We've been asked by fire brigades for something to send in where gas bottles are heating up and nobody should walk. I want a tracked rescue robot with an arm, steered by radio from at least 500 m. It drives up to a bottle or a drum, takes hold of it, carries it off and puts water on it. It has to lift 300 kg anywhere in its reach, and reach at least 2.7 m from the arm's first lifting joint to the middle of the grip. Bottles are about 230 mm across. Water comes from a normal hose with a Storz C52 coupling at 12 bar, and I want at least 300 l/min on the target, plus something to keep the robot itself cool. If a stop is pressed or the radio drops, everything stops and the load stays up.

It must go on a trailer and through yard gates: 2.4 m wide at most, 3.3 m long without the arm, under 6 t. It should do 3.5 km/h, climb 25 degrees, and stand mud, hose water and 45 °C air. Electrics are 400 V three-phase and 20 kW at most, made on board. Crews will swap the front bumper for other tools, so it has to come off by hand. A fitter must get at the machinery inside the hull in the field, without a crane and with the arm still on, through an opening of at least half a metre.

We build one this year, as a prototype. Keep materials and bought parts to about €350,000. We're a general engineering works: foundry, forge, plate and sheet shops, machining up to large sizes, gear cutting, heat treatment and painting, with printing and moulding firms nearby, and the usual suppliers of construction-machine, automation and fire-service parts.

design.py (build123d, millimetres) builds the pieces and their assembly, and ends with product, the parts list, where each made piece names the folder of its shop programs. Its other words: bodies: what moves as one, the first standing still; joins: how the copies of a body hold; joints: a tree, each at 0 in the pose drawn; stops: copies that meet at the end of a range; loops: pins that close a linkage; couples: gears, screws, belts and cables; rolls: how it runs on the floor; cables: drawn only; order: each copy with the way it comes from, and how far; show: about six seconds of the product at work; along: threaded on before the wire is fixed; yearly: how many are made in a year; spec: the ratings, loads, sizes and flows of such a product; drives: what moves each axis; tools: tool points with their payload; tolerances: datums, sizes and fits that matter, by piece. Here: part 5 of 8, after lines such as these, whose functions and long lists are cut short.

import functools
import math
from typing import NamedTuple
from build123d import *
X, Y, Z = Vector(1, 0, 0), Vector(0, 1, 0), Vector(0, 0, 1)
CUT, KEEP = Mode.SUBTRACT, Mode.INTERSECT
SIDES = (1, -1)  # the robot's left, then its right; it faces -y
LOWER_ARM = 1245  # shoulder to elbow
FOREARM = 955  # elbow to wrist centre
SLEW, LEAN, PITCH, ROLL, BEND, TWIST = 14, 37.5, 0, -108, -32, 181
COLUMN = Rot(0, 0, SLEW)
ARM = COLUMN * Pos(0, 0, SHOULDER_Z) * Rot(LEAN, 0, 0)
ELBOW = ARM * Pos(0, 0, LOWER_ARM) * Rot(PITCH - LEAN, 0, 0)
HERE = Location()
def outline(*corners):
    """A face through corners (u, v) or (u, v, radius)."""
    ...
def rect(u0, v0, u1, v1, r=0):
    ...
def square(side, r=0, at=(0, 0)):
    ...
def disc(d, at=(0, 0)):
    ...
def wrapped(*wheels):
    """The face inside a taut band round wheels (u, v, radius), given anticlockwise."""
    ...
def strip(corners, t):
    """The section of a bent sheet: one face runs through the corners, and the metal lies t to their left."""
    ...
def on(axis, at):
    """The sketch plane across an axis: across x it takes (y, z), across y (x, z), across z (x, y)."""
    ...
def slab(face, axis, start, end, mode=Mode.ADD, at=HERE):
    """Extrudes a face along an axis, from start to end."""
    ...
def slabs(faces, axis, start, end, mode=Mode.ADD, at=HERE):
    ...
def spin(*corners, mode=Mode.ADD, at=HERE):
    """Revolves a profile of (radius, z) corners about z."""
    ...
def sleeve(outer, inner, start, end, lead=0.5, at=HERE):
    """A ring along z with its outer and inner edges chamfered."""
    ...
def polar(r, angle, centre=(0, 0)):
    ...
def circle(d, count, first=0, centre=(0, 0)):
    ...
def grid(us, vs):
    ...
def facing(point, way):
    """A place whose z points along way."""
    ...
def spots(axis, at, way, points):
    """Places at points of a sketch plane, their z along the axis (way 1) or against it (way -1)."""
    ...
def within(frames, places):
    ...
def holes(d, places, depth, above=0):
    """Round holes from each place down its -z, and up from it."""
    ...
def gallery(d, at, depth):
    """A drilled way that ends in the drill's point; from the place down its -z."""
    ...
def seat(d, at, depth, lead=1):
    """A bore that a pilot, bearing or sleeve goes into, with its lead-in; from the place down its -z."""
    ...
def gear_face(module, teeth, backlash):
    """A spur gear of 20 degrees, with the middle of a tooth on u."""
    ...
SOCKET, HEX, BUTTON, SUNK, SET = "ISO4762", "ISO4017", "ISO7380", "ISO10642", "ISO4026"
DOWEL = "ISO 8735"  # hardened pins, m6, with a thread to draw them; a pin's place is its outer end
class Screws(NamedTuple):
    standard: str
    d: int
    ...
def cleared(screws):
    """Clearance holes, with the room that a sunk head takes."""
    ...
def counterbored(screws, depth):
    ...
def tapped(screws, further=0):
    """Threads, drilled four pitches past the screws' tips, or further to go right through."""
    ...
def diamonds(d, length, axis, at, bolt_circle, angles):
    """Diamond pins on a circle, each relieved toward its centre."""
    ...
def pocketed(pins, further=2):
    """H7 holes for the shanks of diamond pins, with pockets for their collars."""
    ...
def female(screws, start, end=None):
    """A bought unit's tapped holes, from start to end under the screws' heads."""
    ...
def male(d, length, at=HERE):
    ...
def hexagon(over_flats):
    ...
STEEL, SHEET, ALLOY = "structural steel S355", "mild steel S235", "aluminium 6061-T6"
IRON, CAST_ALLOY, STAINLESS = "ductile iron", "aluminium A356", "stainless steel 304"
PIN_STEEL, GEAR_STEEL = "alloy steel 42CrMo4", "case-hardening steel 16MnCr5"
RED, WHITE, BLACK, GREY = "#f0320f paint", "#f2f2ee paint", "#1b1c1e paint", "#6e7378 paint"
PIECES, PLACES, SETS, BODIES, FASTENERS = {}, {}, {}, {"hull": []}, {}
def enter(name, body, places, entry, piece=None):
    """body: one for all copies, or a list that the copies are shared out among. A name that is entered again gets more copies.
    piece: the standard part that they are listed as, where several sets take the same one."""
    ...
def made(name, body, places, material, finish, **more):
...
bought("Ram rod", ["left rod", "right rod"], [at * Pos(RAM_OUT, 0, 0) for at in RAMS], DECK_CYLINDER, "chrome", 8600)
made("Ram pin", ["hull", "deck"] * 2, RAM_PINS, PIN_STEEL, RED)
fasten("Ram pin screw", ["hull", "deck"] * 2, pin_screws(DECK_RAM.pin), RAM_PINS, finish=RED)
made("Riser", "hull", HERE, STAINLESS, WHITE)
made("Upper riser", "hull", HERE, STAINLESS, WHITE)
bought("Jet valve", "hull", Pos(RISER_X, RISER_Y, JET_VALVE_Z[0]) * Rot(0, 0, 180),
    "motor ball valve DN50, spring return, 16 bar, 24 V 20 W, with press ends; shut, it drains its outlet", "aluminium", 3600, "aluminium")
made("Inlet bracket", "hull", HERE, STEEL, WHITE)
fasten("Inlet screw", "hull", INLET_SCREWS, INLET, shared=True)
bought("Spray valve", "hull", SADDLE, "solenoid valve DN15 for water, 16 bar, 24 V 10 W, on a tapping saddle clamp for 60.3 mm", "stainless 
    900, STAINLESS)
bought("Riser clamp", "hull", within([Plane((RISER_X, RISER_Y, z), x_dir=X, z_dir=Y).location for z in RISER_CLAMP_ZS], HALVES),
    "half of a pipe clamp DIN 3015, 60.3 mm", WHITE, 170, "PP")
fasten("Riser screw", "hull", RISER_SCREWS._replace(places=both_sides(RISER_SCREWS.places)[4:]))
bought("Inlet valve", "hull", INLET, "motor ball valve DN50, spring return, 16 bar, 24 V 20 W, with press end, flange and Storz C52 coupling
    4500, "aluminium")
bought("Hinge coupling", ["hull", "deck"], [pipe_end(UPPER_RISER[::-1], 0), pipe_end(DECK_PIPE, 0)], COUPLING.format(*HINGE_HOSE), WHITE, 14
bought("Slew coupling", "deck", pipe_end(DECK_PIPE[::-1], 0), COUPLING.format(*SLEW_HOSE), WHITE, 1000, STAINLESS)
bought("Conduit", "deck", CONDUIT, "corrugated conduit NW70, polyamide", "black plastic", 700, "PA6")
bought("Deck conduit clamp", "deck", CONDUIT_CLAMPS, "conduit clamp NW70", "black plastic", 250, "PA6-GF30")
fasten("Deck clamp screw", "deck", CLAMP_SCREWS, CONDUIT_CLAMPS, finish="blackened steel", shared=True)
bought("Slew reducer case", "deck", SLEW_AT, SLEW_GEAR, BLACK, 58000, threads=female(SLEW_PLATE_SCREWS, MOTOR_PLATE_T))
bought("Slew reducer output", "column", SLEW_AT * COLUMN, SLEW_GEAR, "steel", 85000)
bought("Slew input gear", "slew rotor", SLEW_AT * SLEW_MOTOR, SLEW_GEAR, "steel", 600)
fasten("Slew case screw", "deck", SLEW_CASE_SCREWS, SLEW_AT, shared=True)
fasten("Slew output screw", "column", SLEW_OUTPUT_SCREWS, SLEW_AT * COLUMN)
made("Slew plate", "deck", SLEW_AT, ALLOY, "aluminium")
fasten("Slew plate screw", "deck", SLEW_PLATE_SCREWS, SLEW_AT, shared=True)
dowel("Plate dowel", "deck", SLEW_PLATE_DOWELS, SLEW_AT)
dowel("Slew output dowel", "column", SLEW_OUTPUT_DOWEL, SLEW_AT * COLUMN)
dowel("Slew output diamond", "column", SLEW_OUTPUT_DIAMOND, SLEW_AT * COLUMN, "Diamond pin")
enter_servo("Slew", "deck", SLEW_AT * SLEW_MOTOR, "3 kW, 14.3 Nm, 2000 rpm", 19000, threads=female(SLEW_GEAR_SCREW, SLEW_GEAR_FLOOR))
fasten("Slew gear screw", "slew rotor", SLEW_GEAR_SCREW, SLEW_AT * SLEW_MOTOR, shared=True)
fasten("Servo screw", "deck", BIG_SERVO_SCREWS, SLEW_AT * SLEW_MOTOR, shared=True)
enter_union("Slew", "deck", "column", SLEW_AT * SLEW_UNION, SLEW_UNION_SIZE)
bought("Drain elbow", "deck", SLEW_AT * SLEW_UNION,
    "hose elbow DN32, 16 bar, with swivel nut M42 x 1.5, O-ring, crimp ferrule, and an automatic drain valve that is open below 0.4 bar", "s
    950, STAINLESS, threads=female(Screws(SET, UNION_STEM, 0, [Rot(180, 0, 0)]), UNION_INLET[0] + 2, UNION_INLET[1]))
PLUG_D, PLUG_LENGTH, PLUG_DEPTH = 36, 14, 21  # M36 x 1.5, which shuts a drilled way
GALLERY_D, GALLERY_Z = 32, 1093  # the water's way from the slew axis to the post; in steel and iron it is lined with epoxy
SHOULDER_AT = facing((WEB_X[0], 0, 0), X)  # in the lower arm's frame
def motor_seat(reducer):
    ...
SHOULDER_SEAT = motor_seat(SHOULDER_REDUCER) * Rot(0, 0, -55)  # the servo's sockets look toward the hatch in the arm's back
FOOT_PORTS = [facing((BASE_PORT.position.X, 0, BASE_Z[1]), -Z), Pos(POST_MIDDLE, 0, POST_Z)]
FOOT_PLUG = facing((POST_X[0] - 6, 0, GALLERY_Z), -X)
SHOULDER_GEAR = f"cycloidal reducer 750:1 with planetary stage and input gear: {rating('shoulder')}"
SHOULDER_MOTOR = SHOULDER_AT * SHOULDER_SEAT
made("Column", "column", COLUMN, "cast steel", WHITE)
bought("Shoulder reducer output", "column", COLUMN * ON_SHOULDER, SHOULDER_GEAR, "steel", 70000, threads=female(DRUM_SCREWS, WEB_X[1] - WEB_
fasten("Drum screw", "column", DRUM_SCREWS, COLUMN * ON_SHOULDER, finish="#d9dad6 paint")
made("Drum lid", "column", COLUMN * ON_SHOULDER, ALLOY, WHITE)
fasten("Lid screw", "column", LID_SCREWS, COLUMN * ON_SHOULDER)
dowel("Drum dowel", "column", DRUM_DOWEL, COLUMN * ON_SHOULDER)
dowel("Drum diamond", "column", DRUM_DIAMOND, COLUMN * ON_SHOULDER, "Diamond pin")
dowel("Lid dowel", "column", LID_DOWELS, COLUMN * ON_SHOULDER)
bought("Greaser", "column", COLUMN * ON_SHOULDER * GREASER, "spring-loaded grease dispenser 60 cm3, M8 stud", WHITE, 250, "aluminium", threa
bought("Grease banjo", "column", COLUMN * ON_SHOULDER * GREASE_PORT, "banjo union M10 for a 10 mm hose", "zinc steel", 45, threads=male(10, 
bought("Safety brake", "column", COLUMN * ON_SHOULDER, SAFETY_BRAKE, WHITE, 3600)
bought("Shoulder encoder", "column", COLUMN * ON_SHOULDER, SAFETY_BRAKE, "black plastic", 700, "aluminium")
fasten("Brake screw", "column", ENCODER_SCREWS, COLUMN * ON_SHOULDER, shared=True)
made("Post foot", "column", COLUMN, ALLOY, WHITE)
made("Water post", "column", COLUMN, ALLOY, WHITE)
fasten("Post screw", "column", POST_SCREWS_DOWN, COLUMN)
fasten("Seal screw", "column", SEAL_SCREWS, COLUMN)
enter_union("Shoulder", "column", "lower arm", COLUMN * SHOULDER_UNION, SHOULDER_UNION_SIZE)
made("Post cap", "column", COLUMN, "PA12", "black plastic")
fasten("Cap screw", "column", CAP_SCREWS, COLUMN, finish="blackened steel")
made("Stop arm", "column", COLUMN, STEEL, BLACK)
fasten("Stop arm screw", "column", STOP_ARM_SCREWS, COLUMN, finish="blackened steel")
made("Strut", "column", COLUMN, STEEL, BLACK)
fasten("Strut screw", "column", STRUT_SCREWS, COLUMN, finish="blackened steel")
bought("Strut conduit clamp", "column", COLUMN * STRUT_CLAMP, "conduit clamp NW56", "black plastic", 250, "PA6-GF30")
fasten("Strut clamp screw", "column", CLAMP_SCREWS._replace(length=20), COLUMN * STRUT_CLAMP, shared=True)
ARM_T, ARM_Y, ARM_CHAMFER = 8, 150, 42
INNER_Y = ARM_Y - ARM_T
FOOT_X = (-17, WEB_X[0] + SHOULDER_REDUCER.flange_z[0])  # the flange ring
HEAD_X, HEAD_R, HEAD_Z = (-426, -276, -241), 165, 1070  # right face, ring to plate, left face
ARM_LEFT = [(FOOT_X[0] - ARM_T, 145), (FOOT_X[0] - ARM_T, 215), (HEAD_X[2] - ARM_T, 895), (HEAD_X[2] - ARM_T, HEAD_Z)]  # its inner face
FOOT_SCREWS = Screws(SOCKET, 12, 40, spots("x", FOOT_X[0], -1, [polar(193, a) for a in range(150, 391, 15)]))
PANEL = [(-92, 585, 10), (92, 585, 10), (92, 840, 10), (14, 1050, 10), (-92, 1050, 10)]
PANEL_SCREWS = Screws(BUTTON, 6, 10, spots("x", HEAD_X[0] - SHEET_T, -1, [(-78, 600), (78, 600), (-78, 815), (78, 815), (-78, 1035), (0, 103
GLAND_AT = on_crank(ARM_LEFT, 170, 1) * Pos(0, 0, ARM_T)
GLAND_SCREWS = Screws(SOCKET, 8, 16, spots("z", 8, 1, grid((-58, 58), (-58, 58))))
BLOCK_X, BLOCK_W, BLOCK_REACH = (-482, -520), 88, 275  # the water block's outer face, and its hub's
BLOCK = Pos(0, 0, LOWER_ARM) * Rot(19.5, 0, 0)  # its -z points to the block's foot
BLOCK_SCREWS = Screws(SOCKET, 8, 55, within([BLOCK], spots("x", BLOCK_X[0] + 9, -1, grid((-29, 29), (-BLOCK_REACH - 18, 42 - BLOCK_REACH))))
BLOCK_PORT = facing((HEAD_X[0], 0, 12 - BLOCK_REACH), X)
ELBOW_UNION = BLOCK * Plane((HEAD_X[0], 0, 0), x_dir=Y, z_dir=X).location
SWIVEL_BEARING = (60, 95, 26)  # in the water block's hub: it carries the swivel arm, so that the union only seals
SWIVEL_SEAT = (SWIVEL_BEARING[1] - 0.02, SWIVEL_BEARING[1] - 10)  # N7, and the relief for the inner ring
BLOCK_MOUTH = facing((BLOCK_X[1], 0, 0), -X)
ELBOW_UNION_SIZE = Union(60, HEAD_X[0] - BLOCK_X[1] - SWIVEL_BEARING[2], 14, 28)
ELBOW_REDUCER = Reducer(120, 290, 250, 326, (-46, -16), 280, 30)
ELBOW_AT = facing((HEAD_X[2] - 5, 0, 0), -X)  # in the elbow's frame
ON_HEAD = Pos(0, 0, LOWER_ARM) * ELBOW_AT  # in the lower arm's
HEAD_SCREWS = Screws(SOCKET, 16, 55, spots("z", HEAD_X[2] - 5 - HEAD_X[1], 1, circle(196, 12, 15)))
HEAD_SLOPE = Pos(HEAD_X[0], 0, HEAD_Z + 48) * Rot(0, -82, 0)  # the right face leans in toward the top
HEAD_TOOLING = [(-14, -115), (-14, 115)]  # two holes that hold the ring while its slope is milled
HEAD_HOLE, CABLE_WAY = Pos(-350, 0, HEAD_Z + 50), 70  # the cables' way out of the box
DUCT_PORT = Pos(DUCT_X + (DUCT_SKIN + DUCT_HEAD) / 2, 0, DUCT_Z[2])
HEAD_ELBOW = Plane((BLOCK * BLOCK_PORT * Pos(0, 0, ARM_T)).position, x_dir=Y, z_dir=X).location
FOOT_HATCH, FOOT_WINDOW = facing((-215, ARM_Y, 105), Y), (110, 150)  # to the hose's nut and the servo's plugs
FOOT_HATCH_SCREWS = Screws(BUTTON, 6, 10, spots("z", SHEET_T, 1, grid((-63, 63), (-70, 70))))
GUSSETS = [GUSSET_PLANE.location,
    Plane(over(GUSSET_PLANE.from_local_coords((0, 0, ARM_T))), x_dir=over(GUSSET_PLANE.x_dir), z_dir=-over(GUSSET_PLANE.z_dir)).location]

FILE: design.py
def make_arm_left():
    line = [ARM_LEFT[0], (*ARM_LEFT[1], 12), (*ARM_LEFT[2], 20), ARM_LEFT[3]]
    half = [(INNER_Y, ARM_LEFT[0][1]), (INNER_Y, ARM_LEFT[1][1]), (INNER_Y - ARM_CHAMFER - 0.1, ARM_LEFT[2][1]),
        (INNER_Y - ARM_CHAMFER - 0.1, HEAD_Z)]
    with BuildPart() as plate:
        slab(strip(line[::-1], ARM_T), "y", -INNER_Y, INNER_Y)
        slab(outline(*half, *((-y, z) for y, z in half[::-1])), "x", -500, 0, KEEP)
        holes(90, [GLAND_AT], ARM_T)
        tapped(GLAND_SCREWS.on_frame(GLAND_AT))
    return plate.part


def head_outline():
    return outline((-ARM_Y, HEAD_Z), (ARM_Y, HEAD_Z), (HEAD_R, HEAD_Z + 60, 100), (HEAD_R, LOWER_ARM + HEAD_R, HEAD_R),
        (-HEAD_R, LOWER_ARM + HEAD_R, HEAD_R), (-HEAD_R, HEAD_Z + 60, 100))


def make_head_ring():
    with BuildPart() as ring:
        slab(head_outline() - disc(2 * HEAD_R - 40, (0, LOWER_ARM)), "x", *HEAD_X[:2])
        slab(rect(-400, -400, 400, 400), "z", 0, 100, CUT, HEAD_SLOPE)
        holes(CABLE_WAY, [HEAD_HOLE], 50)
        holes(6.8, [HEAD_SLOPE * Pos(*at) for at in HEAD_TOOLING], 160)
    return ring.part


HEAD_EAR = 210


def make_head_plate():
    with BuildPart() as plate:
        slab(head_outline(), "x", *HEAD_X[1:])
        ear = outline((110, -110), (HEAD_EAR, -45, 30), (HEAD_EAR, 45, 30), (110, 110))  # beside the elbow's pad
        slab(Pos(0, LOWER_ARM) * Rot(0, 0, 180 + PITCH - LEAN) * ear, "x", *HEAD_X[1:])
        seat(ELBOW_REDUCER.output + 0.05, facing((HEAD_X[2], 0, LOWER_ARM), X), 5)
        cleared(HEAD_SCREWS.on_frame(ON_HEAD))
    return plate.part


HEAD_LUG_T = 12


def make_head_lug():
    """Hangs from the head, ahead of the box's chamfer."""
    with BuildPart() as lug:
        slab(outline((-ARM_Y, HEAD_Z), (-ARM_Y, HEAD_Z - 58, 6), (32 - ARM_Y, HEAD_Z - 58, 6), (32 - ARM_Y, HEAD_Z)), "x",
            HEAD_X[2] - HEAD_LUG_T, HEAD_X[2])
        holes(9, spots("x", HEAD_X[2], 1, [(16 - ARM_Y, HEAD_Z - z) for z in (18, 42)]), HEAD_LUG_T)
    return lug.part


def make_arm_panel():
    with BuildPart() as panel:
        slab(outline(*PANEL), "x", HEAD_X[0] - SHEET_T, HEAD_X[0])
        cleared(PANEL_SCREWS)
    return panel.part


def make_conduit_gland():
    with BuildPart() as gland:
        slab(square(146, 12), "z", 0, 8)
        spin((0, 8), (58, 8), (48, 30), (48, 55), (0, 55))
        holes(LOOP_D + 2, [HERE], 0, 65)
        cleared(GLAND_SCREWS)
    return gland.part


BLOCK_PLUG = facing(((HEAD_X[0] + BLOCK_X[0]) / 2, 0, -BLOCK_REACH - 34), -Z)


def make_water_block():
    """Takes the water out of the lower arm and to the union on the elbow's axis."""
    middle = (HEAD_X[0] + BLOCK_X[0]) / 2
    with BuildPart() as block:
        slab(disc(130), "x", BLOCK_X[1], HEAD_X[0])
        slab(rect(-BLOCK_W / 2, -BLOCK_REACH - 34, BLOCK_W / 2, 0, 12), "x", BLOCK_X[0], HEAD_X[0])
        fillet([e for e in block.edges().filter_by(Axis.X) if -60 < e.center().Z < -40 and abs(e.center().X - middle) < 1], 12)
        seat(UNION_D, facing((HEAD_X[0], 0, 0), X), HEAD_X[0] - BLOCK_X[1])
        seat(SWIVEL_SEAT[0], BLOCK_MOUTH, SWIVEL_BEARING[2])
        holes(SWIVEL_SEAT[1], [BLOCK_MOUTH], SWIVEL_BEARING[2] + 2)
        holes(GALLERY_D, [BLOCK_PLUG], BLOCK_REACH + 34)
        holes(PLUG_D, [BLOCK_PLUG], PLUG_DEPTH)
        holes(GALLERY_D, [BLOCK_PORT], HEAD_X[0] - middle)
        holes(PORT_SEAL + 6, [BLOCK_PORT], 2.4)
        counterbored(BLOCK_SCREWS.seen_from(BLOCK), 10)
        tapped(UNION_SCREWS.on_frame(BLOCK.inverse() * ELBOW_UNION))
    return block.part


def make_swivel_bearing(outer):
    bore, outside, width = SWIVEL_BEARING
    race = lambda r: [(r, 0), *((r + 3 * (k % 2), -z) for row in (0, 12) for k, z in enumerate((row + 3, row + 7, row + 11))), (r, -width)]
    with BuildPart() as ring:
        spin(*race(38.05), (outside / 2, -width), (outside / 2, 0)) if outer else spin(*race(37.95), (bore / 2, -width), (bore / 2, 0))
    return ring.part


def make_gallery_plug():
    with BuildPart() as plug:
        spin((0, -PLUG_LENGTH), (PLUG_D / 2 - 1, -PLUG_LENGTH), (PLUG_D / 2, 1 - PLUG_LENGTH), (PLUG_D / 2, 0), (0, 0))
        slab(hexagon(19), "z", -9, 0, CUT)
    return plug.part


ELBOW_GEAR = f"cycloidal reducer 600:1 with planetary stage and input gear: {rating('elbow')}"
ELBOW_MOTOR = ELBOW_AT * motor_seat(ELBOW_REDUCER)
PLUG = dict(what="socket screw plug M36 x 1.5 with thread sealant", finish=WHITE, grams=90, material=STAINLESS, threads=male(PLUG_D, PLUG_LENGTH))
bought("Gallery plug", "column", COLUMN * FOOT_PLUG, **PLUG)
bought("Base seal", "column", COLUMN * FOOT_PORTS[0], f"O-ring {BASE_SEAL} x 3, EPDM", "black rubber", 2, "rubber EPDM")
enter("Port seal", ["column", "lower arm"], [COLUMN * FOOT_PORTS[1], ARM * BLOCK * BLOCK_PORT], O_RING)
made("Foot ring", "lower arm", ARM, STEEL, RED)
made("Foot shell", "lower arm", ARM, STEEL, RED)
made("Arm front", "lower arm", ARM, STEEL, RED)
made("Arm back", "lower arm", ARM, STEEL, RED)
made("Arm right", "lower arm", ARM, STEEL, RED)
made("Arm left", "lower arm", ARM, STEEL, RED)
made("Arm gusset", "lower arm", within([ARM], GUSSETS), STEEL, RED)
made("Head ring", "lower arm", ARM, STEEL, RED)
made("Head plate", "lower arm", ARM, STEEL, RED)
made("Head lug", "lower arm", ARM, STEEL, RED)
made("Foot duct", "lower arm", ARM, STAINLESS, RED)
made("Duct back", "lower arm", ARM, STAINLESS, RED)
bought("Hose nipple", "lower arm", ARM * DUCT_PORT, "straight hose nipple DN32, M42 x 1.5 with sealing ring", "stainless steel", 330, STAINLESS,
    threads=male(UNION_STEM, 14))
bought("Head elbow", "lower arm", ARM * HEAD_ELBOW, "adjustable elbow nipple DN32, M36 x 1.5 with O-ring and lock nut", "stainless steel", 550, STAINLESS,
    threads=male(PLUG_D, ARM_T))
made("Foot hatch", "lower arm", ARM * FOOT_HATCH, SHEET, RED)
fasten("Red hatch screw", "lower arm", FOOT_HATCH_SCREWS, ARM * FOOT_HATCH, finish=RED)
bought("Shoulder reducer case", "lower arm", ARM * SHOULDER_AT, SHOULDER_GEAR, RED, 34000,
       threads=female(FOOT_SCREWS.seen_from(SHOULDER_AT), FOOT_X[1] - FOOT_X[0])
       + female(MOTOR_PLATE_SCREWS.on_frame(SHOULDER_SEAT), 11))
bought("Shoulder input gear", "shoulder rotor", ARM * SHOULDER_MOTOR, SHOULDER_GEAR, "steel", 1500)
fasten("Foot screw", "lower arm", FOOT_SCREWS, ARM, finish=RED)
made("Motor plate", ["lower arm", "elbow"], [ARM * SHOULDER_MOTOR, ELBOW * ELBOW_MOTOR], ALLOY, "aluminium")

fasten("Motor plate screw", ["lower arm", "elbow"], MOTOR_PLATE_SCREWS, PLACES["Motor plate"], finish="blackened steel", shared=True)
enter_servo("Shoulder", "lower arm", ARM * SHOULDER_MOTOR, "8 kW, 30.5 Nm, 2500 rpm", 30000)
fasten("Servo screw", "lower arm", BIG_SERVO_SCREWS, ARM * SHOULDER_MOTOR, shared=True)
made("Arm panel", "lower arm", ARM, "aluminium 5052-H32", BLACK)
fasten("Panel screw", "lower arm", PANEL_SCREWS, ARM, finish="blackened steel")
bought("Conduit gland", "lower arm", ARM * GLAND_AT, "flange fitting for conduit NW56", "black plastic", 350, "PA6-GF30")
fasten("Gland screw", "lower arm", GLAND_SCREWS, ARM * GLAND_AT, finish="blackened steel")
made("Water block", "lower arm", ARM * BLOCK, ALLOY, WHITE)
fasten("Block screw", "lower arm", BLOCK_SCREWS, ARM, finish=WHITE)
bought("Gallery plug", "lower arm", ARM * BLOCK * BLOCK_PLUG, **PLUG)
enter_union("Elbow", "lower arm", "elbow", ARM * ELBOW_UNION, ELBOW_UNION_SIZE)
for ring, body, grams in (("outer", "lower arm", 330), ("inner", "elbow", 230)):
    bought(f"Swivel bearing {ring}", body, ARM * BLOCK * BLOCK_MOUTH, "stainless double-row angular contact ball bearing 3012-2RS, 60 x 95 x 26",
        "stainless steel", grams, "stainless steel 420")
bought("Elbow reducer output", "lower arm", ARM * ON_HEAD, ELBOW_GEAR, "steel", 30000, threads=female(HEAD_SCREWS, HEAD_X[2] - 5 - HEAD_X[1]))
fasten("Head screw", "lower arm", HEAD_SCREWS, ARM * ON_HEAD, shared=True)

# ======================================================================================================================
# Elbow housing: an iron casting. The barrel holds the elbow's servo and the forearm's gear, the lobe over it the roll drive.
# ======================================================================================================================
BARREL_R, BARREL_FRONT, BARREL_REAR, BARREL_NOSE, BARREL_CROWN, CAST_WALL = 170, -265, 195, 90, 10, 12
ROLL_MODULE, ROLL_TEETH, ROLL_FACE, ROLL_BACKLASH = 4, (44, 58), 45, 0.15
LOBE_Z, LOBE_R, LOBE_REAR = ROLL_MODULE * sum(ROLL_TEETH) // 2, 121, 195
SLEEVE_Y, SLEEVE_R, SLEEVE_TURN = (-150, 130), 115, -8
BOSS_X, BOSS_R = ELBOW_AT.position.X - ELBOW_REDUCER.flange_z[0], 163
ALONG_Y = facing((0, 0, 0), Y)
LOBE = facing((0, 0, LOBE_Z), Y)
STUB, STUB_X, STUB_D = (-222, 238), -146, 80
# The water goes from the stub down a drilled way, and through a short tube that is pushed in from outside, to the water ring
STUB_MOUTH, FEED_LEAN = facing((STUB_X, *STUB), -X), 20
FEED = Pos(0, STUB[0], 0) * Rot(0, -FEED_LEAN, 0)  # z runs out from the forearm's axis
# Its seats are stepped and have lead-ins: each O-ring passes the crossing, and the lower one the upper seat, without touching
FEED_D, FEED_TUBE, FEED_BOSS, FEED_PLUG, FEED_SEALS = 34, (115, 236), 198, 289, (118.5, 224)
FEED_SEATS, FEED_LEAD, FEED_BORE, FEED_RELIEF = (29, 31), 0.75, 24, (34.5, 238)  # the relief: across, and where its cone begins
FEED_SET_SCREW = Screws(SET, 6, 16, [FEED * facing((0, -FEED_SEATS[1] / 2 - 15.95, 208), -Y)])
NOSE_RIB = (96, -82, -48)  # radius, from y to y: two set screws in it prop the gearhead's nose along the lines of tooth force
NOSE_SCREWS = Screws(SET, 20, 25, [Rot(0, 0, a) * facing((113, 0, sum(NOSE_RIB[1:]) / 2), X) for a in (-20, 200)])
BEARING_RIM = 4  # centres the forearm's bearing
LUG_AT, LUG_FACE = (-228, 15), -224
CAMERA_SEAT = Pos(0, -190, LOBE_Z + LOBE_R + 6)
ELBOW_CASE_SCREWS = Screws(SOCKET, 10, 35, spots("z", ELBOW_REDUCER.flange_z[1] - 11, 1, circle(304, 16, 11.25)))
BEARING = (160, 228, 295, 35)  # bore, race, outside, width
BEARING_Y = BARREL_FRONT - BEARING[3]
COLLAR_D, COLLAR_LIP, COLLAR_SEAL = 330, 18, 240
COLLAR_SCREWS = Screws(SOCKET, 10, 65, spots("y", BEARING_Y - COLLAR_LIP + 10, -1, circle(270, 12, 15)))
FRONT_BORE, GEARHEAD_D = 246, 190
GEAR_Y = BARREL_FRONT + 75
GEARHEAD_SCREWS = Screws(SOCKET, 12, 35, spots("z", LOBE_REAR + 15, 1, circle(214, 12, 15)))
SPLINE = (8, 52, 60, 10)  # ISO 14: splines, bore, outside, width
RING_SET_SCREW = Screws(SET, 10, 45, [facing((0, BARREL_FRONT + 13, -FRONT_BORE / 2 - 45), -Z)])
PINION_SCREW = Screws(SOCKET, 16, 35, [facing((0, 0, GEAR_Y - 8), -Z)])
COVER_R, COVER_END = 121, 600
COVER_SCREWS = Screws(BUTTON, 6, 12, [Rot(0, 0, a) * facing((COVER_R, 0, LOBE_REAR + 8), X) for a in (0, 180, 270)])
SLEEVE_SCREWS = Screws(BUTTON, 6, 12, [Rot(0, 0, a) * facing((SLEEVE_R + 3, 0, y), X) for a in (SLEEVE_TURN - 15, SLEEVE_TURN + 195)
    for y in (-120, 100)])
HOUSING_SEATS = [(FRONT_BORE, facing((0, BARREL_FRONT, 0), -Y)), (GEARHEAD_D, LOBE * Pos(0, 0, LOBE_REAR)),
    (ELBOW_REDUCER.pilot, facing((BOSS_X, 0, 0), -X))]
LOOM_IN = facing((0, BARREL_REAR, 0), Y)  # where the cables come in
# The roll gears run in grease, in a shut room: rubber seals grip the cables at the rear and in the forearm's root, and the drain opens one way
SLEEVE_D, PLUG_SQUEEZE, GREASE_THREAD, BREATHER_THREAD = 34, 1.5, (10, 10), (12, 11)
GREASE_NIPPLE = LOBE * facing((LOBE_R, 0, GEAR_Y + ROLL_FACE / 2), X)  # its tube ends 2 from the pinion's teeth
BREATHER = facing((0, -100, -BARREL_R), -Z)


def housing_body():
    """The housing as the pattern gives it, without its cored rooms."""
    spin((0, BARREL_FRONT - BEARING_RIM), (BARREL_R, BARREL_FRONT - BEARING_RIM), (BARREL_R, BARREL_REAR - BARREL_CROWN, BARREL_NOSE), (0, BARREL_REAR),
        at=ALONG_Y)
    spin((0, 0), (BOSS_R + 4, 0), (BOSS_R, -BOSS_X), (0, -BOSS_X), at=facing((0, 0, 0), -X))
    fillet(edges().filter_by(GeomType.BSPLINE), 22)
    spin((0, BARREL_FRONT + 2), (LOBE_R, BARREL_FRONT + 12, 40), (LOBE_R, SLEEVE_Y[0] - 8), (SLEEVE_R, SLEEVE_Y[0] - 2), (SLEEVE_R, SLEEVE_Y[1] + 2),
        (LOBE_R, SLEEVE_Y[1] + 8), (LOBE_R, LOBE_REAR), (0, LOBE_REAR), at=LOBE)
    spin((0, 0), (STUB_D / 2 + 2.8, 0), (STUB_D / 2, -STUB_X), (0, -STUB_X), at=facing((0, *STUB), -X))
    add(Solid.extrude_taper(on("x", -60) * rect(LUG_AT[0] - 30, LUG_AT[1] - 52, LUG_AT[0] + 30, LUG_AT[1] + 52, 12), X * (LUG_FACE + 60), 1.5))
    spin((0, -40), (34, -40), (34, -3), (31, 0), (0, 0), at=CAMERA_SEAT)


def housing_rooms(stock):
    inner, front = BARREL_R - CAST_WALL, BARREL_FRONT + 25
    spin((0, front - 90), (FRONT_BORE / 2 - stock, front - 90), (FRONT_BORE / 2 - stock, front), (inner, front, 10),
        (inner, BARREL_REAR - BARREL_CROWN - CAST_WALL, BARREL_NOSE - CAST_WALL), (0, BARREL_REAR - CAST_WALL), mode=CUT, at=ALONG_Y)
    inner, rear = SLEEVE_R - CAST_WALL, LOBE_REAR - 30
    rib, y0, y1 = NOSE_RIB
    room = Solid.revolve(Plane.XZ * outline((0, BARREL_FRONT + 18), (inner, BARREL_FRONT + 24, 26), (inner, y0 - 8), (rib, y0), (rib, y1), (inner, y1 + 8),
        (inner, rear), (GEARHEAD_D / 2 - stock, rear), (GEARHEAD_D / 2 - stock, rear + 100), (0, rear + 100)), 360, Axis.Z)
    feed_boss = Solid.extrude(on("y", -40) * rect(-26, FEED_BOSS, 26, FEED_PLUG + 20, 6), Y * 65)
    add(LOBE * room - FEED * feed_boss, mode=CUT)
    inner, seat = BOSS_R - CAST_WALL, -BOSS_X - 28
    spin((0, 20), (inner - 20, 20), (inner, 60), (inner, seat), (ELBOW_REDUCER.pilot / 2 - stock, seat),
        (ELBOW_REDUCER.pilot / 2 - stock, seat + 100), (0, seat + 100), mode=CUT, at=facing((0, 0, 0), -X))
    slab(rect(-50, -100, 50, 80, 30), "z", LOBE_Z, LOBE_Z + 200, CUT)  # the window under the sleeve


def make_elbow_housing():
    with BuildPart() as housing:
        housing_body()
        housing_rooms(0)
        slab(disc(BEARING[2] + 0.05), "y", BARREL_FRONT - BEARING_RIM, BARREL_FRONT, CUT)
        for d, at in HOUSING_SEATS:
            seat(d, at, 2)
        for screws in (ELBOW_CASE_SCREWS.on_frame(ELBOW_AT), COLLAR_SCREWS, GEARHEAD_SCREWS.on_frame(LOBE), SLEEVE_SCREWS.on_frame(LOBE)):
            tapped(screws)
        holes(UNION_STEM, [STUB_MOUTH], 18)
        gallery(FEED_D, STUB_MOUTH, -STUB_X - STUB[1] * math.tan(math.radians(FEED_LEAN)))
        gallery(FEED_RELIEF[0], FEED * Pos(0, 0, FEED_PLUG), FEED_PLUG - FEED_RELIEF[1])
        mouth = FEED_RELIEF[1] - 0.3 * (FEED_RELIEF[0] - FEED_SEATS[1] - 2 * FEED_LEAD)
        seat(FEED_SEATS[1], FEED * Pos(0, 0, mouth), mouth - FEED_BOSS + 2, FEED_LEAD)
        holes(PLUG_D, [FEED * Pos(0, 0, FEED_PLUG)], PLUG_LENGTH + 5, 25)
        holes(FEED_SET_SCREW.d, FEED_SET_SCREW.places, FEED_SET_SCREW.length + 1, 10)
        holes(NOSE_SCREWS.d, within([LOBE], NOSE_SCREWS.places), NOSE_SCREWS.length, 4)
        holes(BREATHER_THREAD[0], [BREATHER], CAST_WALL + 1)
        holes(GREASE_THREAD[0], [GREASE_NIPPLE], LOBE_R - SLEEVE_R + CAST_WALL + 1)
        holes(8, [CAMERA_SEAT, facing((LUG_FACE, *LUG_AT), -X)], 14)
        holes(CABLE_WAY, [LOOM_IN], 20)
        holes(RING_SET_SCREW.d, RING_SET_SCREW.places, RING_SET_SCREW.length + 1, 5)
    return housing.part


def make_loom_gland():
    """A split rubber seal that is drawn tight in the housing's hole."""
    r, crown = (CABLE_WAY + PLUG_SQUEEZE) / 2, BARREL_CROWN / BARREL_R
    with BuildPart() as gland:
        spin((0, -6), (r, -6), (r, -crown * r), (r + 8, -crown * (r + 8)), (r + 8, 6, 3), (0, 6))
        slabs([disc(SLEEVE_D, (0, way * SLEEVE_D / 2 - way * 0.5)) for way in SIDES], "z", -6, 6, CUT)
    return gland.part


def make_grease_nipple():
    reach = LOBE_R - ROLL_MODULE * (ROLL_TEETH[0] + 2) / 2 - 2
    with BuildPart() as nipple:
        spin((1.5, -reach), (3, -reach), (3, -GREASE_THREAD[1]), (GREASE_THREAD[0] / 2, -GREASE_THREAD[1]), (GREASE_THREAD[0] / 2, 0), (2.5, 6), (2.5, 8),
            (3.25, 9.5), (2, 12), (1.5, 12))
        slab(hexagon(11) - disc(3), "z", 0, 5)
    return nipple.part


def make_breather():
    with BuildPart() as plug:
        sleeve(BREATHER_THREAD[0], 0, -BREATHER_THREAD[1], 1, 0.8)
        slab(hexagon(17), "z", 0, 7)
        holes(6, [Pos(0, 0, 3)], BREATHER_THREAD[1] + 3)
    return plug.part


def make_elbow_case():
    with BuildPart() as case:
        reducer_case(ELBOW_REDUCER)
        counterbored(ELBOW_CASE_SCREWS, 22)
        motor_recess(motor_seat(ELBOW_REDUCER))
    return case.part


def make_stop_pad():
    with BuildPart() as pad:
        slab(rect(-24, -46, 24, 46, 8), "z", 0, 12)
        slab(disc(8), "z", -9, 0)
    return pad.part


def make_lobe_sleeve():
    with BuildPart() as cover:
        slab((disc(2 * SLEEVE_R + 6) - disc(2 * SLEEVE_R)) - Rot(0, 0, SLEEVE_TURN) * rect(-200, 0, 200, 200), "z", *SLEEVE_Y)
        cleared(SLEEVE_SCREWS)
    return cover.part


def make_motor_cover():
    with BuildPart() as cover:
        slab(disc(2 * COVER_R) - disc(2 * COVER_R - 6) - outline((0, 0), polar(200, 89.9), polar(200, 90.1)), "z", LOBE_REAR, COVER_END - 25)
        cleared(COVER_SCREWS)
    return cover.part


def make_cover_end():
    with BuildPart() as end:
        spin((0, COVER_END), (COVER_R, COVER_END, 20), (COVER_R, COVER_END - 25), (COVER_R - 4, COVER_END - 25), (COVER_R - 4, COVER_END - 4, 16),
            (0, COVER_END - 4))
    return end.part


def make_roll_drive():
    """A servo on a three-stage planetary gearhead, along the lobe."""
    nose = GEAR_Y + ROLL_FACE + 5
    with BuildPart() as drive:
        spin((0, nose), (60, nose), (60, nose + 40), (88, nose + 60), (88, LOBE_REAR - 32), (GEARHEAD_D / 2 - 0.03, LOBE_REAR - 30),
            (GEARHEAD_D / 2 - 0.03, LOBE_REAR), (COVER_R - 3.1, LOBE_REAR), (COVER_R - 3.1, LOBE_REAR + 15), (0, LOBE_REAR + 15))
        slab(square(130, 22), "z", LOBE_REAR + 15, LOBE_REAR + 230)
        sleeve(110, 0, LOBE_REAR + 225, LOBE_REAR + 310, 4)  # brake and encoder
        slabs([rect(u - 10, 0, u + 10, 85, 3) for u in (-16, 16)], "z", LOBE_REAR + 240, LOBE_REAR + 275)  # keyed sockets
        holes(55.1, [Pos(0, 0, nose)], 0, 130)
        holes(70.2, [Pos(0, 0, nose + 59.8)], 0, 30.4)
        slab(rect(-18, 76, 18, 125, 6), "z", LOBE_REAR - 60, LOBE_REAR + 16, CUT)  # the leads' way past the flange
        cleared(GEARHEAD_SCREWS)
        tapped(COVER_SCREWS)
    return drive.part


def splines(play=0.0):
    count, _, outside, width = SPLINE
    bars = [Rot(0, 0, k * 360 / count) * rect(-outside / 2 - 10 * play, -(width + play) / 2, outside / 2 + 10 * play, (width + play) / 2, 0.8)
        for k in range(count // 2)]
    return bars[0] + bars[1:]


def make_roll_shaft():
    nose = GEAR_Y + ROLL_FACE + 5
    with BuildPart() as shaft:
        sleeve(SPLINE[1], 0, GEAR_Y + 1, nose, 1)
        slab(splines(), "z", GEAR_Y + 2, GEAR_Y + ROLL_FACE)
        sleeve(66, 0, GEAR_Y + ROLL_FACE, nose - 0.5)
        sleeve(55, 0, nose - 2, nose + 125, 1)
        sleeve(70, 0, nose + 60, nose + 90)
        tapped(PINION_SCREW)
    return shaft.part


def make_roll_pinion():
    with BuildPart() as pinion:
        slab(gear_face(ROLL_MODULE, ROLL_TEETH[0], ROLL_BACKLASH) - disc(SPLINE[1] + 0.02) - splines(0.04), "z", GEAR_Y, GEAR_Y + ROLL_FACE)
    return pinion.part


def make_pinion_washer():
    with BuildPart() as washer:
        slab(disc(76) - disc(17.5), "z", GEAR_Y - 8, GEAR_Y)
    return washer.part


SPINDLE_SCREWS = Screws(SOCKET, 10, 170, spots("z", GEAR_Y + ROLL_FACE - 11, 1, circle(184, 12, 15)))
SPINDLE_BORE, PILOT = 150, 5


def make_roll_gear():
    with BuildPart() as gear:
        slab(gear_face(ROLL_MODULE, ROLL_TEETH[1], ROLL_BACKLASH) - disc(SPINDLE_BORE), "z", GEAR_Y, GEAR_Y + ROLL_FACE)
        counterbored(SPINDLE_SCREWS, 11)
    return gear.part


def make_bearing_ring(outer):
    bore, race, outside, _ = (size / 2 for size in BEARING)
    a, b = BEARING_Y, BARREL_FRONT
    way = lambda r: [(r, a), (r, a + 12), (r + 5.5, (a + b) / 2), (r, b - 12), (r, b)]
    with BuildPart() as ring:
        if outer:
            spin(*way(race + 0.05), (outside, b), (outside, a))
            cleared(COLLAR_SCREWS.seen_from(ALONG_Y))
        else:
            spin(*way(race - 0.05), (bore, b), (bore, a))
            cleared(SPINDLE_SCREWS)
    return ring.part


def make_water_ring():
    """The standing half of a hollow rotary union; a set screw keeps it from turning in the housing's bore."""
    with BuildPart() as ring:
        spin((103.1, BARREL_FRONT + 2), (FRONT_BORE / 2 - 0.03, BARREL_FRONT + 2), (FRONT_BORE / 2 - 0.03, GEAR_Y - 2), (103.1, GEAR_Y - 2),
            (103.1, GEAR_Y - 12), (113, GEAR_Y - 12), (113, BARREL_FRONT + 27), (103.1, BARREL_FRONT + 27))
        port = ALONG_Y.inverse() * FEED * Pos(0, 0, FRONT_BORE / 2)
        seat(FEED_SEATS[0], port, FRONT_BORE / 2 - FEED_TUBE[0], 2.5)
        holes(FEED_BORE, [port], 16)
    return ring.part


FEED_CORD, FEED_GROOVE = 2, (1.6, 2.6)  # an O-ring's cord; its groove's depth under the seat, and its width
FEED_HOOK = 5  # a cross hole, by which the tube is drawn out


def make_feed_tube():
    (low, high), (small, large), (deep, wide) = FEED_TUBE, (d / 2 - 0.05 for d in FEED_SEATS), FEED_GROOVE
    groove = lambda r, z: [(r, z - wide / 2), (r + 0.05 - deep, z - wide / 2), (r + 0.05 - deep, z + wide / 2), (r, z + wide / 2)]
    with BuildPart() as tube:
        spin((FEED_BORE / 2, low), (small - 1, low), (small, low + 1.5), *groove(small, FEED_SEALS[0]), (small, FEED_BOSS - 8), (large, FEED_BOSS - 4),
            *groove(large, FEED_SEALS[1]), (large, high - 0.5), (large - 0.5, high), (FEED_BORE / 2, high))
        holes(FEED_HOOK, spots("y", 0, 1, [(0, high - 5.5)]), large + 1, large + 1)
    return tube.part


def make_feed_seal(seat_d):
    """As it lies stretched in its groove."""
    with BuildPart() as seal:
        add(Solid.make_torus((seat_d - FEED_GROOVE[0]) / 2, FEED_CORD / 2))
    return seal.part


def make_water_spindle():
    with BuildPart() as spindle:
        sleeve(206, 140, BARREL_FRONT, GEAR_Y)
        sleeve(BEARING[0] - 0.05, 140, BARREL_FRONT - PILOT, BARREL_FRONT + 2)
        sleeve(SPINDLE_BORE - 0.05, 140, GEAR_Y - 2, GEAR_Y + PILOT)
        cleared(SPINDLE_SCREWS)
        holes(GALLERY_D, [facing((103, 0, STUB[0] + 2), X)], 40)
    return spindle.part


def make_collar():
    with BuildPart() as collar:
        r, front, skirt = COLLAR_D / 2, BEARING_Y - COLLAR_LIP, BARREL_FRONT - BEARING_RIM - 1
        spin((BEARING[2] / 2 + 0.05, skirt), (r, skirt), (r, front + 2), (r - 2, front), (124, front), (124, front - 7),
            (122, front - 9), (112, front - 9), (112, BEARING_Y), (BEARING[2] / 2 + 0.05, BEARING_Y))
        seat(COLLAR_SEAL, Pos(0, 0, BEARING_Y), 9)
        seat(BEARING[2] + 0.1, Pos(0, 0, skirt), 2)
        counterbored(COLLAR_SCREWS.seen_from(ALONG_Y), 12)
    return collar.part


def make_collar_seal():
    with BuildPart() as seal:
        spin((109.98, BEARING_Y - 9), (120, BEARING_Y - 9), (120, BEARING_Y - 1), (116, BEARING_Y - 1), (109.98, BEARING_Y - 6))
    return seal.part


SWIVEL = Rot(47, 0, 0)  # in the elbow's frame: z runs along the swivel arm
SWIVEL_X, SWIVEL_W, SWIVEL_REACH = (-584, BLOCK_X[1] - 2), 110, 205
SWIVEL_STEP, JOURNAL_D, JOURNAL_END = 68, SWIVEL_BEARING[0] + 0.01, BLOCK_X[1] + SWIVEL_BEARING[2]  # the journal is k5
SPOUT = SWIVEL * facing((-524, 0, SWIVEL_REACH), (1, 0, 1))
HOSE_D, HOSE_BORE = 78, 65


SWIVEL_PLUG = facing((SWIVEL_X[0] + 26, 0, -SWIVEL_W / 2), -Z)


def make_swivel_arm():
    """Turns with the elbow on its journal, drawn round by its hose."""
    x0, x1 = SWIVEL_X
    spout, half = SWIVEL.inverse() * SPOUT, SWIVEL_W / 2
    side = lambda u, depth: ((p := (spout * Pos(u, 0, -depth)).position).X, p.Z)
    with BuildPart() as arm:
        slab(outline((x0, -half), (x1, -half), (x1, 125, 25), side(44, 0), side(-44, 0), (x0, SWIVEL_REACH, 25)), "y", -half, half)
        slab(outline((-half, -half, half), (half, -half, half), (half, 300), (-half, 300)), "x", -600, -400, KEEP)
        slab(disc(SWIVEL_STEP), "x", x1, BLOCK_X[1])
        sleeve(JOURNAL_D, 0, x1, JOURNAL_END, 1, facing((0, 0, 0), X))
        gallery(GALLERY_D, SWIVEL_PLUG, SWIVEL_REACH + half - 24)
        holes(PLUG_D, [SWIVEL_PLUG], PLUG_DEPTH)
        for mouth, depth in ((facing((JOURNAL_END, 0, 0), X), JOURNAL_END - x0 - 26), (spout, 48)):
            holes(UNION_STEM, [mouth], 18)
            gallery(GALLERY_D - 1, mouth, depth)
    return arm.part


def make_hose_tail():
    with BuildPart() as tail:
        spin((UNION_BORE / 2, -14), (UNION_STEM / 2, -14), (UNION_STEM / 2, 0), (42, 0), (42, 14), (HOSE_BORE / 2, 14), *barbs(HOSE_BORE, 24, 4),
            (HOSE_BORE / 2 - 0.5, 80), (25, 80), (UNION_BORE / 2, 20))
    return tail.part


def make_elbow_hose():
    start, way = (SPOUT * Pos(0, 0, 16)).position, Plane(SPOUT).z_dir
    end = (STUB_MOUTH * Pos(0, 0, 16)).position
    a, b = start + way * 66, end - X * 72
    line = Wire([Edge.make_line(start, a), Edge.make_bezier(a, a + way * 60, b - X * 70, b), Edge.make_line(b, end)])
    with BuildPart() as hose:
        sweep(facing(start, way) * (disc(HOSE_D) - disc(HOSE_BORE)), line)
    return hose.part


ROLL_DRIVE = ("AC servo motor 400 V 3 kW, 10 Nm, 3000 rpm, with 24 V brake, encoder and long-nosed planetary gearhead 320:1 on taper rollers for 60 kN: "
    + rating("roll"))
CROSSED = "sealed crossed roller ring RU228G, 160 x 295 x 35, plain holes in both rings"
WATER_RING = "hollow rotary union for water, 140 bore, 16 bar"
SPINDLE = ELBOW * Rot(0, ROLL, 0) * ALONG_Y
PINION = ELBOW * LOBE * Rot(0, 0, 90 + 180 / ROLL_TEETH[0] - (ROLL + 90) * ROLL_TEETH[1] / ROLL_TEETH[0])
made("Elbow housing", "elbow", ELBOW, IRON, RED)
bought("Loom gland", "elbow", ELBOW * LOOM_IN, "split multi-cable seal IP66 for a 70 mm hole, NBR", "black rubber", 40, "rubber NBR")
bought("Grease nipple", "elbow", ELBOW * GREASE_NIPPLE, "grease nipple M10 with delivery tube, for calcium sulphonate gear grease", "zinc steel", 12,
    threads=male(*GREASE_THREAD))
bought("Breather", "elbow", ELBOW * BREATHER, "one-way drain and breather plug IP66, M12", "stainless steel", 20, STAINLESS, threads=male(*BREATHER_THREAD))
bought("Elbow reducer case", "elbow", ELBOW * ELBOW_AT, ELBOW_GEAR, RED, 16000,
    threads=female(MOTOR_PLATE_SCREWS.on_frame(motor_seat(ELBOW_REDUCER)), 11))
bought("Elbow input gear", "elbow rotor", ELBOW * ELBOW_MOTOR, ELBOW_GEAR, "steel", 600)
fasten("Elbow case screw", "elbow", ELBOW_CASE_SCREWS, ELBOW * ELBOW_AT, shared=True)
enter_servo("Elbow", "elbow", ELBOW * ELBOW_MOTOR, "4 kW, 19 Nm, 2000 rpm", 21000)
fasten("Servo screw", "elbow", BIG_SERVO_SCREWS, ELBOW * ELBOW_MOTOR, shared=True)
bought("Stop pad", "elbow", ELBOW * facing((LUG_FACE, *LUG_AT), -X), "polyurethane buffer pad 48 x 92, M8 stud", "white plastic", 70, "TPU",
    threads=male(8, 9))
made("Lobe sleeve", "elbow", ELBOW * LOBE, "aluminium 5052-H32", WHITE)
fasten("Sleeve screw", "elbow", SLEEVE_SCREWS, ELBOW * LOBE, finish=WHITE, shared=True)
bought("Roll drive", "elbow", ELBOW * LOBE, ROLL_DRIVE, BLACK, 42000, threads=female(COVER_SCREWS, 3.1))
bought("Roll shaft", "roll pinion", PINION, ROLL_DRIVE, "steel", 4000, threads=female(PINION_SCREW, 9))
made("Roll pinion", "roll pinion", PINION, GEAR_STEEL, "blackened steel")
made("Pinion washer", "roll pinion", PINION, STEEL, "blackened steel")
fasten("Pinion screw", "roll pinion", PINION_SCREW, PINION)
fasten("Gearhead screw", "elbow", GEARHEAD_SCREWS, ELBOW * LOBE, shared=True)
fasten("Nose screw", "elbow", NOSE_SCREWS, ELBOW * LOBE, finish="blackened steel")
made("Motor cover", "elbow", ELBOW * LOBE, "aluminium 5052-H32", WHITE)
made("Cover end", "elbow", ELBOW * LOBE, ALLOY, WHITE)
fasten("Cover screw", "elbow", COVER_SCREWS, ELBOW * LOBE, finish=WHITE, shared=True)
bought("Bearing outer ring", "elbow", ELBOW * ALONG_Y, CROSSED, "steel", 6600)
bought("Bearing inner ring", "forearm", SPINDLE, CROSSED, "steel", 4800)
bought("Water ring", "elbow", ELBOW * ALONG_Y, WATER_RING, "stainless steel", 4500, STAINLESS)
fasten("Ring set screw", "elbow", RING_SET_SCREW, ELBOW, finish="blackened steel")
made("Feed tube", "elbow", ELBOW * FEED, STAINLESS, "stainless steel")
for name, seat_d, groove_z in zip(("Lower feed seal", "Feed seal"), FEED_SEATS, FEED_SEALS):
    bought(name, "elbow", ELBOW * FEED * Pos(0, 0, groove_z), f"O-ring {seat_d - 2 * FEED_CORD} x {FEED_CORD}, EPDM", "black rubber", 0.4, "rubber EPDM")
fasten("Feed set screw", "elbow", FEED_SET_SCREW, ELBOW, finish="blackened steel")
bought("Feed plug", "elbow", ELBOW * FEED * Pos(0, 0, FEED_PLUG), **{**PLUG, "finish": RED})
bought("Water spindle", "forearm", SPINDLE, WATER_RING, "stainless steel", 8000, STAINLESS)
made("Roll gear", "forearm", SPINDLE, GEAR_STEEL, "blackened steel")
fasten("Spindle screw", "forearm", SPINDLE_SCREWS, SPINDLE)
made("Collar", "elbow", ELBOW * ALONG_Y, ALLOY, WHITE)
bought("Collar seal", "elbow", ELBOW * ALONG_Y, "rotary shaft seal 220 x 240 x 8, nbr", "black rubber", 110, "rubber NBR")
fasten("Collar screw", "elbow", COLLAR_SCREWS, ELBOW, finish=WHITE)
made("Swivel arm", "elbow", ELBOW * SWIVEL, ALLOY, WHITE)
bought("Gallery plug", "elbow", ELBOW * SWIVEL * SWIVEL_PLUG * Pos(0, 0, -2), **PLUG)
for name, at, finish in (("Hose tail", SPOUT, WHITE), ("Stub tail", STUB_MOUTH, RED)):
    bought(name, "elbow", ELBOW * at, "barbed hose tail DN65, M42 x 1.5 with thread sealant", finish, 900, STAINLESS, threads=male(UNION_STEM, 14))
bought("Elbow hose", "elbow", ELBOW, "water hose DN65, 16 bar", "#2a2a2c rubber", 900, "rubber EPDM")
bought("White hose clamp", "elbow", ELBOW * SPOUT * Pos(0, 0, 48), "two-bolt hose clamp DN65", WHITE, 700)
bought("Red hose clamp", "elbow", ELBOW * STUB_MOUTH * Pos(0, 0, 48), "two-bolt hose clamp DN65", RED, 700)
bought("Camera", ["hull", "hull", "elbow"], [CAMERA_FEET[0], CAMERA_FEET[1], ELBOW * CAMERA_SEAT], **CAMERA)

# ======================================================================================================================
# Forearm and wrist, in frames at the wrist's centre. A belt under the left cover takes the bend drive to its reducer.
# ======================================================================================================================
TUBE_D, TUBE_ROOT_D, TUBE_BORE, ROOT_T = 220, 230, 196, 25
ROOT_Y, FORK_Y = FOREARM + BEARING_Y, 345
CHEEK_R, CHEEK_X, FORK_GAP, FORK_THROAT = 125, (-114, 112), 80, 142
FORK_ROWS = [(FORK_Y, 110, 110, 109.5, 0), (250, 111, 113, 100, 3),  # y, half width, half height, corner radius, draft
    (140, 111, 119, 70, 3), (20, 111, 121, 45, 3)]
VENTS = [facing((-TUBE_D, y, 55), -X) for y in (290, 325, 365, 400, 435)]
VENT_D = 20
SIEVE = [Rot(0, a, 0) * facing((-TUBE_ROOT_D / 2, y, 0), -X) for y in range(492, 613, 12) for a in range(-12, 31, 6)]  # a patch of fine vents
BEND_REDUCER = Reducer(100, 190, 160, 226, (-100, -88), 190, 24.1, 2)
BEND_AT = facing((10, 0, 0), -X)
# Spigots centre both flanges. Their screws carry the wrist's torque by friction, on degreased faces; two opposite holes of each circle take
# diamond pins, which clock the flange and catch it under a shock
BEND_CIRCLES, BEND_HOLE_STEP, BEND_PIN_ANGLES = (208, 124), 20, (0, 180)
BEND_CASE_HOLES, BEND_OUTPUT_HOLES = ([polar(d / 2, a) for a in range(0, 360, BEND_HOLE_STEP) if a not in BEND_PIN_ANGLES] for d in BEND_CIRCLES)
BEND_CASE_SCREWS = Screws(BUTTON, 8, 30, spots("x", 110, 1, BEND_CASE_HOLES))
BEND_OUTPUT_SCREWS = Screws(SOCKET, 10, 100, spots("x", 93, 1, BEND_OUTPUT_HOLES))
BEND_CASE_DOWELS = diamonds(8, 28, "x", 110, BEND_CIRCLES[0], BEND_PIN_ANGLES)
BEND_OUTPUT_DOWELS = diamonds(10, 40, "x", 30, BEND_CIRCLES[1], BEND_PIN_ANGLES)
BEND_SERVO = Servo(130, 180, 110, 145, 8, 24, 36, 12)

# A polyurethane belt with carbon cords, 8M x 21, on 44 and 22 teeth: it pulls 340 N at the servo's rated torque and 680 N at its peak
BELT_PITCH, BELT_LENGTH, BELT_W, BELT_T, BELT_CORD, PULLEY_TEETH = 8, 720, 21, 2.5, 0.8, (44, 22)
PITCH_DS = [teeth * BELT_PITCH / math.pi for teeth in PULLEY_TEETH]
BELT_RUNS = BELT_LENGTH - BELT_PITCH * sum(PULLEY_TEETH) / 2
SERVO_Y = round((BELT_RUNS + math.sqrt(BELT_RUNS**2 - 2 * (PITCH_DS[0] - PITCH_DS[1]) ** 2)) / 4, 1)
SERVO_PLATE, BELT_TAKE_UP = (192, 10), 2.5
BEND_MOTOR = facing((CHEEK_X[1] - SERVO_PLATE[1], SERVO_Y, 0), X)
BEND_SERVO_SCREWS = BEND_SERVO.screws(20)
SERVO_PLATE_SCREWS = Screws(BUTTON, 6, 20, spots("z", SERVO_PLATE[1], 1, [polar(86, a + b) for a in (0, 90, 180, 270) for b in (-14, 14)]))
SERVO_RECESS = SERVO_PLATE[0] + 2 * BELT_TAKE_UP
PULLEY_X, PULLEYS = (113, 138), [d - 2 * BELT_CORD for d in PITCH_DS]
# The small pulley slides on by hand. Its set screw lies under the roots of the teeth and bears on the key, which is turned to face the large pulley
BEND_KEY_TURN, BEND_KEY_TOP = 180, BEND_SERVO.shaft / 2 + key_of(BEND_SERVO.shaft)[1]
PULLEY_SET_SCREW = Screws(SET, 6, 8, [facing((BEND_KEY_TOP + 8, 0, (PULLEY_X[1] - PULLEY_X[0]) / 2), X)])
SMALL_PULLEY = facing((PULLEY_X[0], SERVO_Y, 0), X) * Rot(0, 0, BEND_KEY_TURN)
BELT_COVER_X, COVER_WALL = 145, 4
BELT_COVER_SCREWS = Screws(SOCKET, 5, 40, spots("x", BELT_COVER_X - 5, 1, [(132, 96), (132, -96), polar(119, 180), polar(104, 0, (SERVO_Y, 0))]))
TRUNNION_D, TRUNNION_T, TRUNNION_BORE = 244, 8, 70
TRUNNION_SCREWS = Screws(SUNK, 8, 25, spots("x", CHEEK_X[0] - TRUNNION_T, -1, circle(110, 4, 45)))
WRIST_R, WRIST_X, WRIST_FRONT, WRIST_WEB = 112, 77, -130, -10
SIDE_PLATE_X = (-WRIST_X, -52)
SIDE_BEARING = (50, 90, 20)  # 6210
SIDE_SCREWS = Screws(SOCKET, 10, 35, spots("x", -WRIST_X + 11, -1, [(-113, z) for z in (-72, -32, 32, 72)]))
NECK_Y, NECK_D, ACTUATOR_D = -265, 208, 170
NECK_SCREWS = Screws(SOCKET, 12, 35, spots("y", WRIST_FRONT - 14, -1, grid((-30, 30), (-52, 52))))
NECK_DOWELS = Screws(DOWEL, 10, 24, spots("y", WRIST_FRONT - 12, -1, [(0, -62), (0, 62)]))
ACTUATOR_SCREWS = Screws(SOCKET, 8, 30, spots("y", NECK_Y - 14, -1, circle(189, 12, 15)))
TOOL_Y, WRIST_BORE = -290, 70


def egg(grow=0):
    return wrapped((0, 0, CHEEK_R + grow), (SERVO_Y, 0, 110 + grow))


def make_root_ring():
    with BuildPart() as ring:
        sleeve(TUBE_D, SPINDLE_BORE, BEARING_Y - ROOT_T - 5, BEARING_Y)
        sleeve(BEARING[0] - 0.05, SPINDLE_BORE, BEARING_Y - 2, BEARING_Y + PILOT)
        tapped(SPINDLE_SCREWS)
    return ring.part


ROOT_SEAL_Y, ROOT_SEATS = (ROOT_Y - ROOT_T, ROOT_Y - 5), {"cables": (38, (-8, 14)), "hose": (32, (26, -28))}  # a seat's size and place


def make_root_seal():
    """Keeps what comes in at the forearm's vents from the roll gears."""
    with BuildPart() as seal:
        slab(disc(SPINDLE_BORE + PLUG_SQUEEZE) - [disc(*seat_at) for seat_at in ROOT_SEATS.values()], "y", *ROOT_SEAL_Y)
    return seal.part


def make_forearm_tube():
    top = ROOT_Y - ROOT_T - 5
    with BuildPart() as tube:
        spin((TUBE_BORE / 2, FORK_Y), (TUBE_D / 2, FORK_Y), (TUBE_ROOT_D / 2, 480), (TUBE_ROOT_D / 2, top), (TUBE_BORE / 2, top), at=ALONG_Y)
        holes(VENT_D, VENTS[2:], TUBE_D - 40)
        holes(7, SIEVE, 20)
    return tube.part


def fork_body():
    """The fork as the pattern gives it, without its cored rooms."""
    section = lambda w, h, r, draft: outline((0, -h), (w, draft - h, r), (w, h - draft, r), (0, h), (-w, h - draft, r), (-w, draft - h, r))
    add(Solid.make_loft([(on("y", y) * section(*sizes)).outer_wire() for y, *sizes in FORK_ROWS]))
    for face, x in ((disc(2 * CHEEK_R + 6), CHEEK_X[0]), (egg(3), CHEEK_X[1])):
        add(Solid.extrude_taper(on("x", 0) * face, X * x, 1.5))


def fork_rooms(stock):
    slab(outline((-200, -200), (FORK_THROAT, -200), (FORK_THROAT, 200), (-200, 200)), "x", -FORK_GAP, FORK_GAP, CUT)
    slab(disc(TUBE_BORE - 4), "y", FORK_THROAT + 10, FORK_Y + 60, CUT)
    slab(rect(-78, -70, 5, 70, 20), "y", FORK_THROAT - 1, FORK_THROAT + 30, CUT)  # the hoses' way to the wrist
    slab(square(136, 16, (SERVO_Y, 0)), "x", 0, 200, CUT)
    slab(disc(BEND_REDUCER.case - 2 * stock), "x", 0, 200, CUT)
    slab(disc(TRUNNION_BORE - 2 * stock), "x", -200, 0, CUT)


def make_fork():
    with BuildPart() as fork:
        fork_body()
        fork_rooms(0)
        slab(disc(BEND_REDUCER.flange + 1), "x", 98, CHEEK_X[1], CUT)
        seat(BEND_REDUCER.case, facing((98, 0, 0), X), 2)
        seat(TRUNNION_BORE, TRUNNION, 2)
        slab(disc(SERVO_RECESS, (SERVO_Y, 0)), "x", CHEEK_X[1] - SERVO_PLATE[1], CHEEK_X[1], CUT)
        for screws in (BEND_CASE_SCREWS, SERVO_PLATE_SCREWS.on_frame(BEND_MOTOR), BELT_COVER_SCREWS, TRUNNION_SCREWS):
            tapped(screws)
        pocketed(BEND_CASE_DOWELS, further=3)
        holes(VENT_D, VENTS[:2], TUBE_D - 40)
    return fork.part
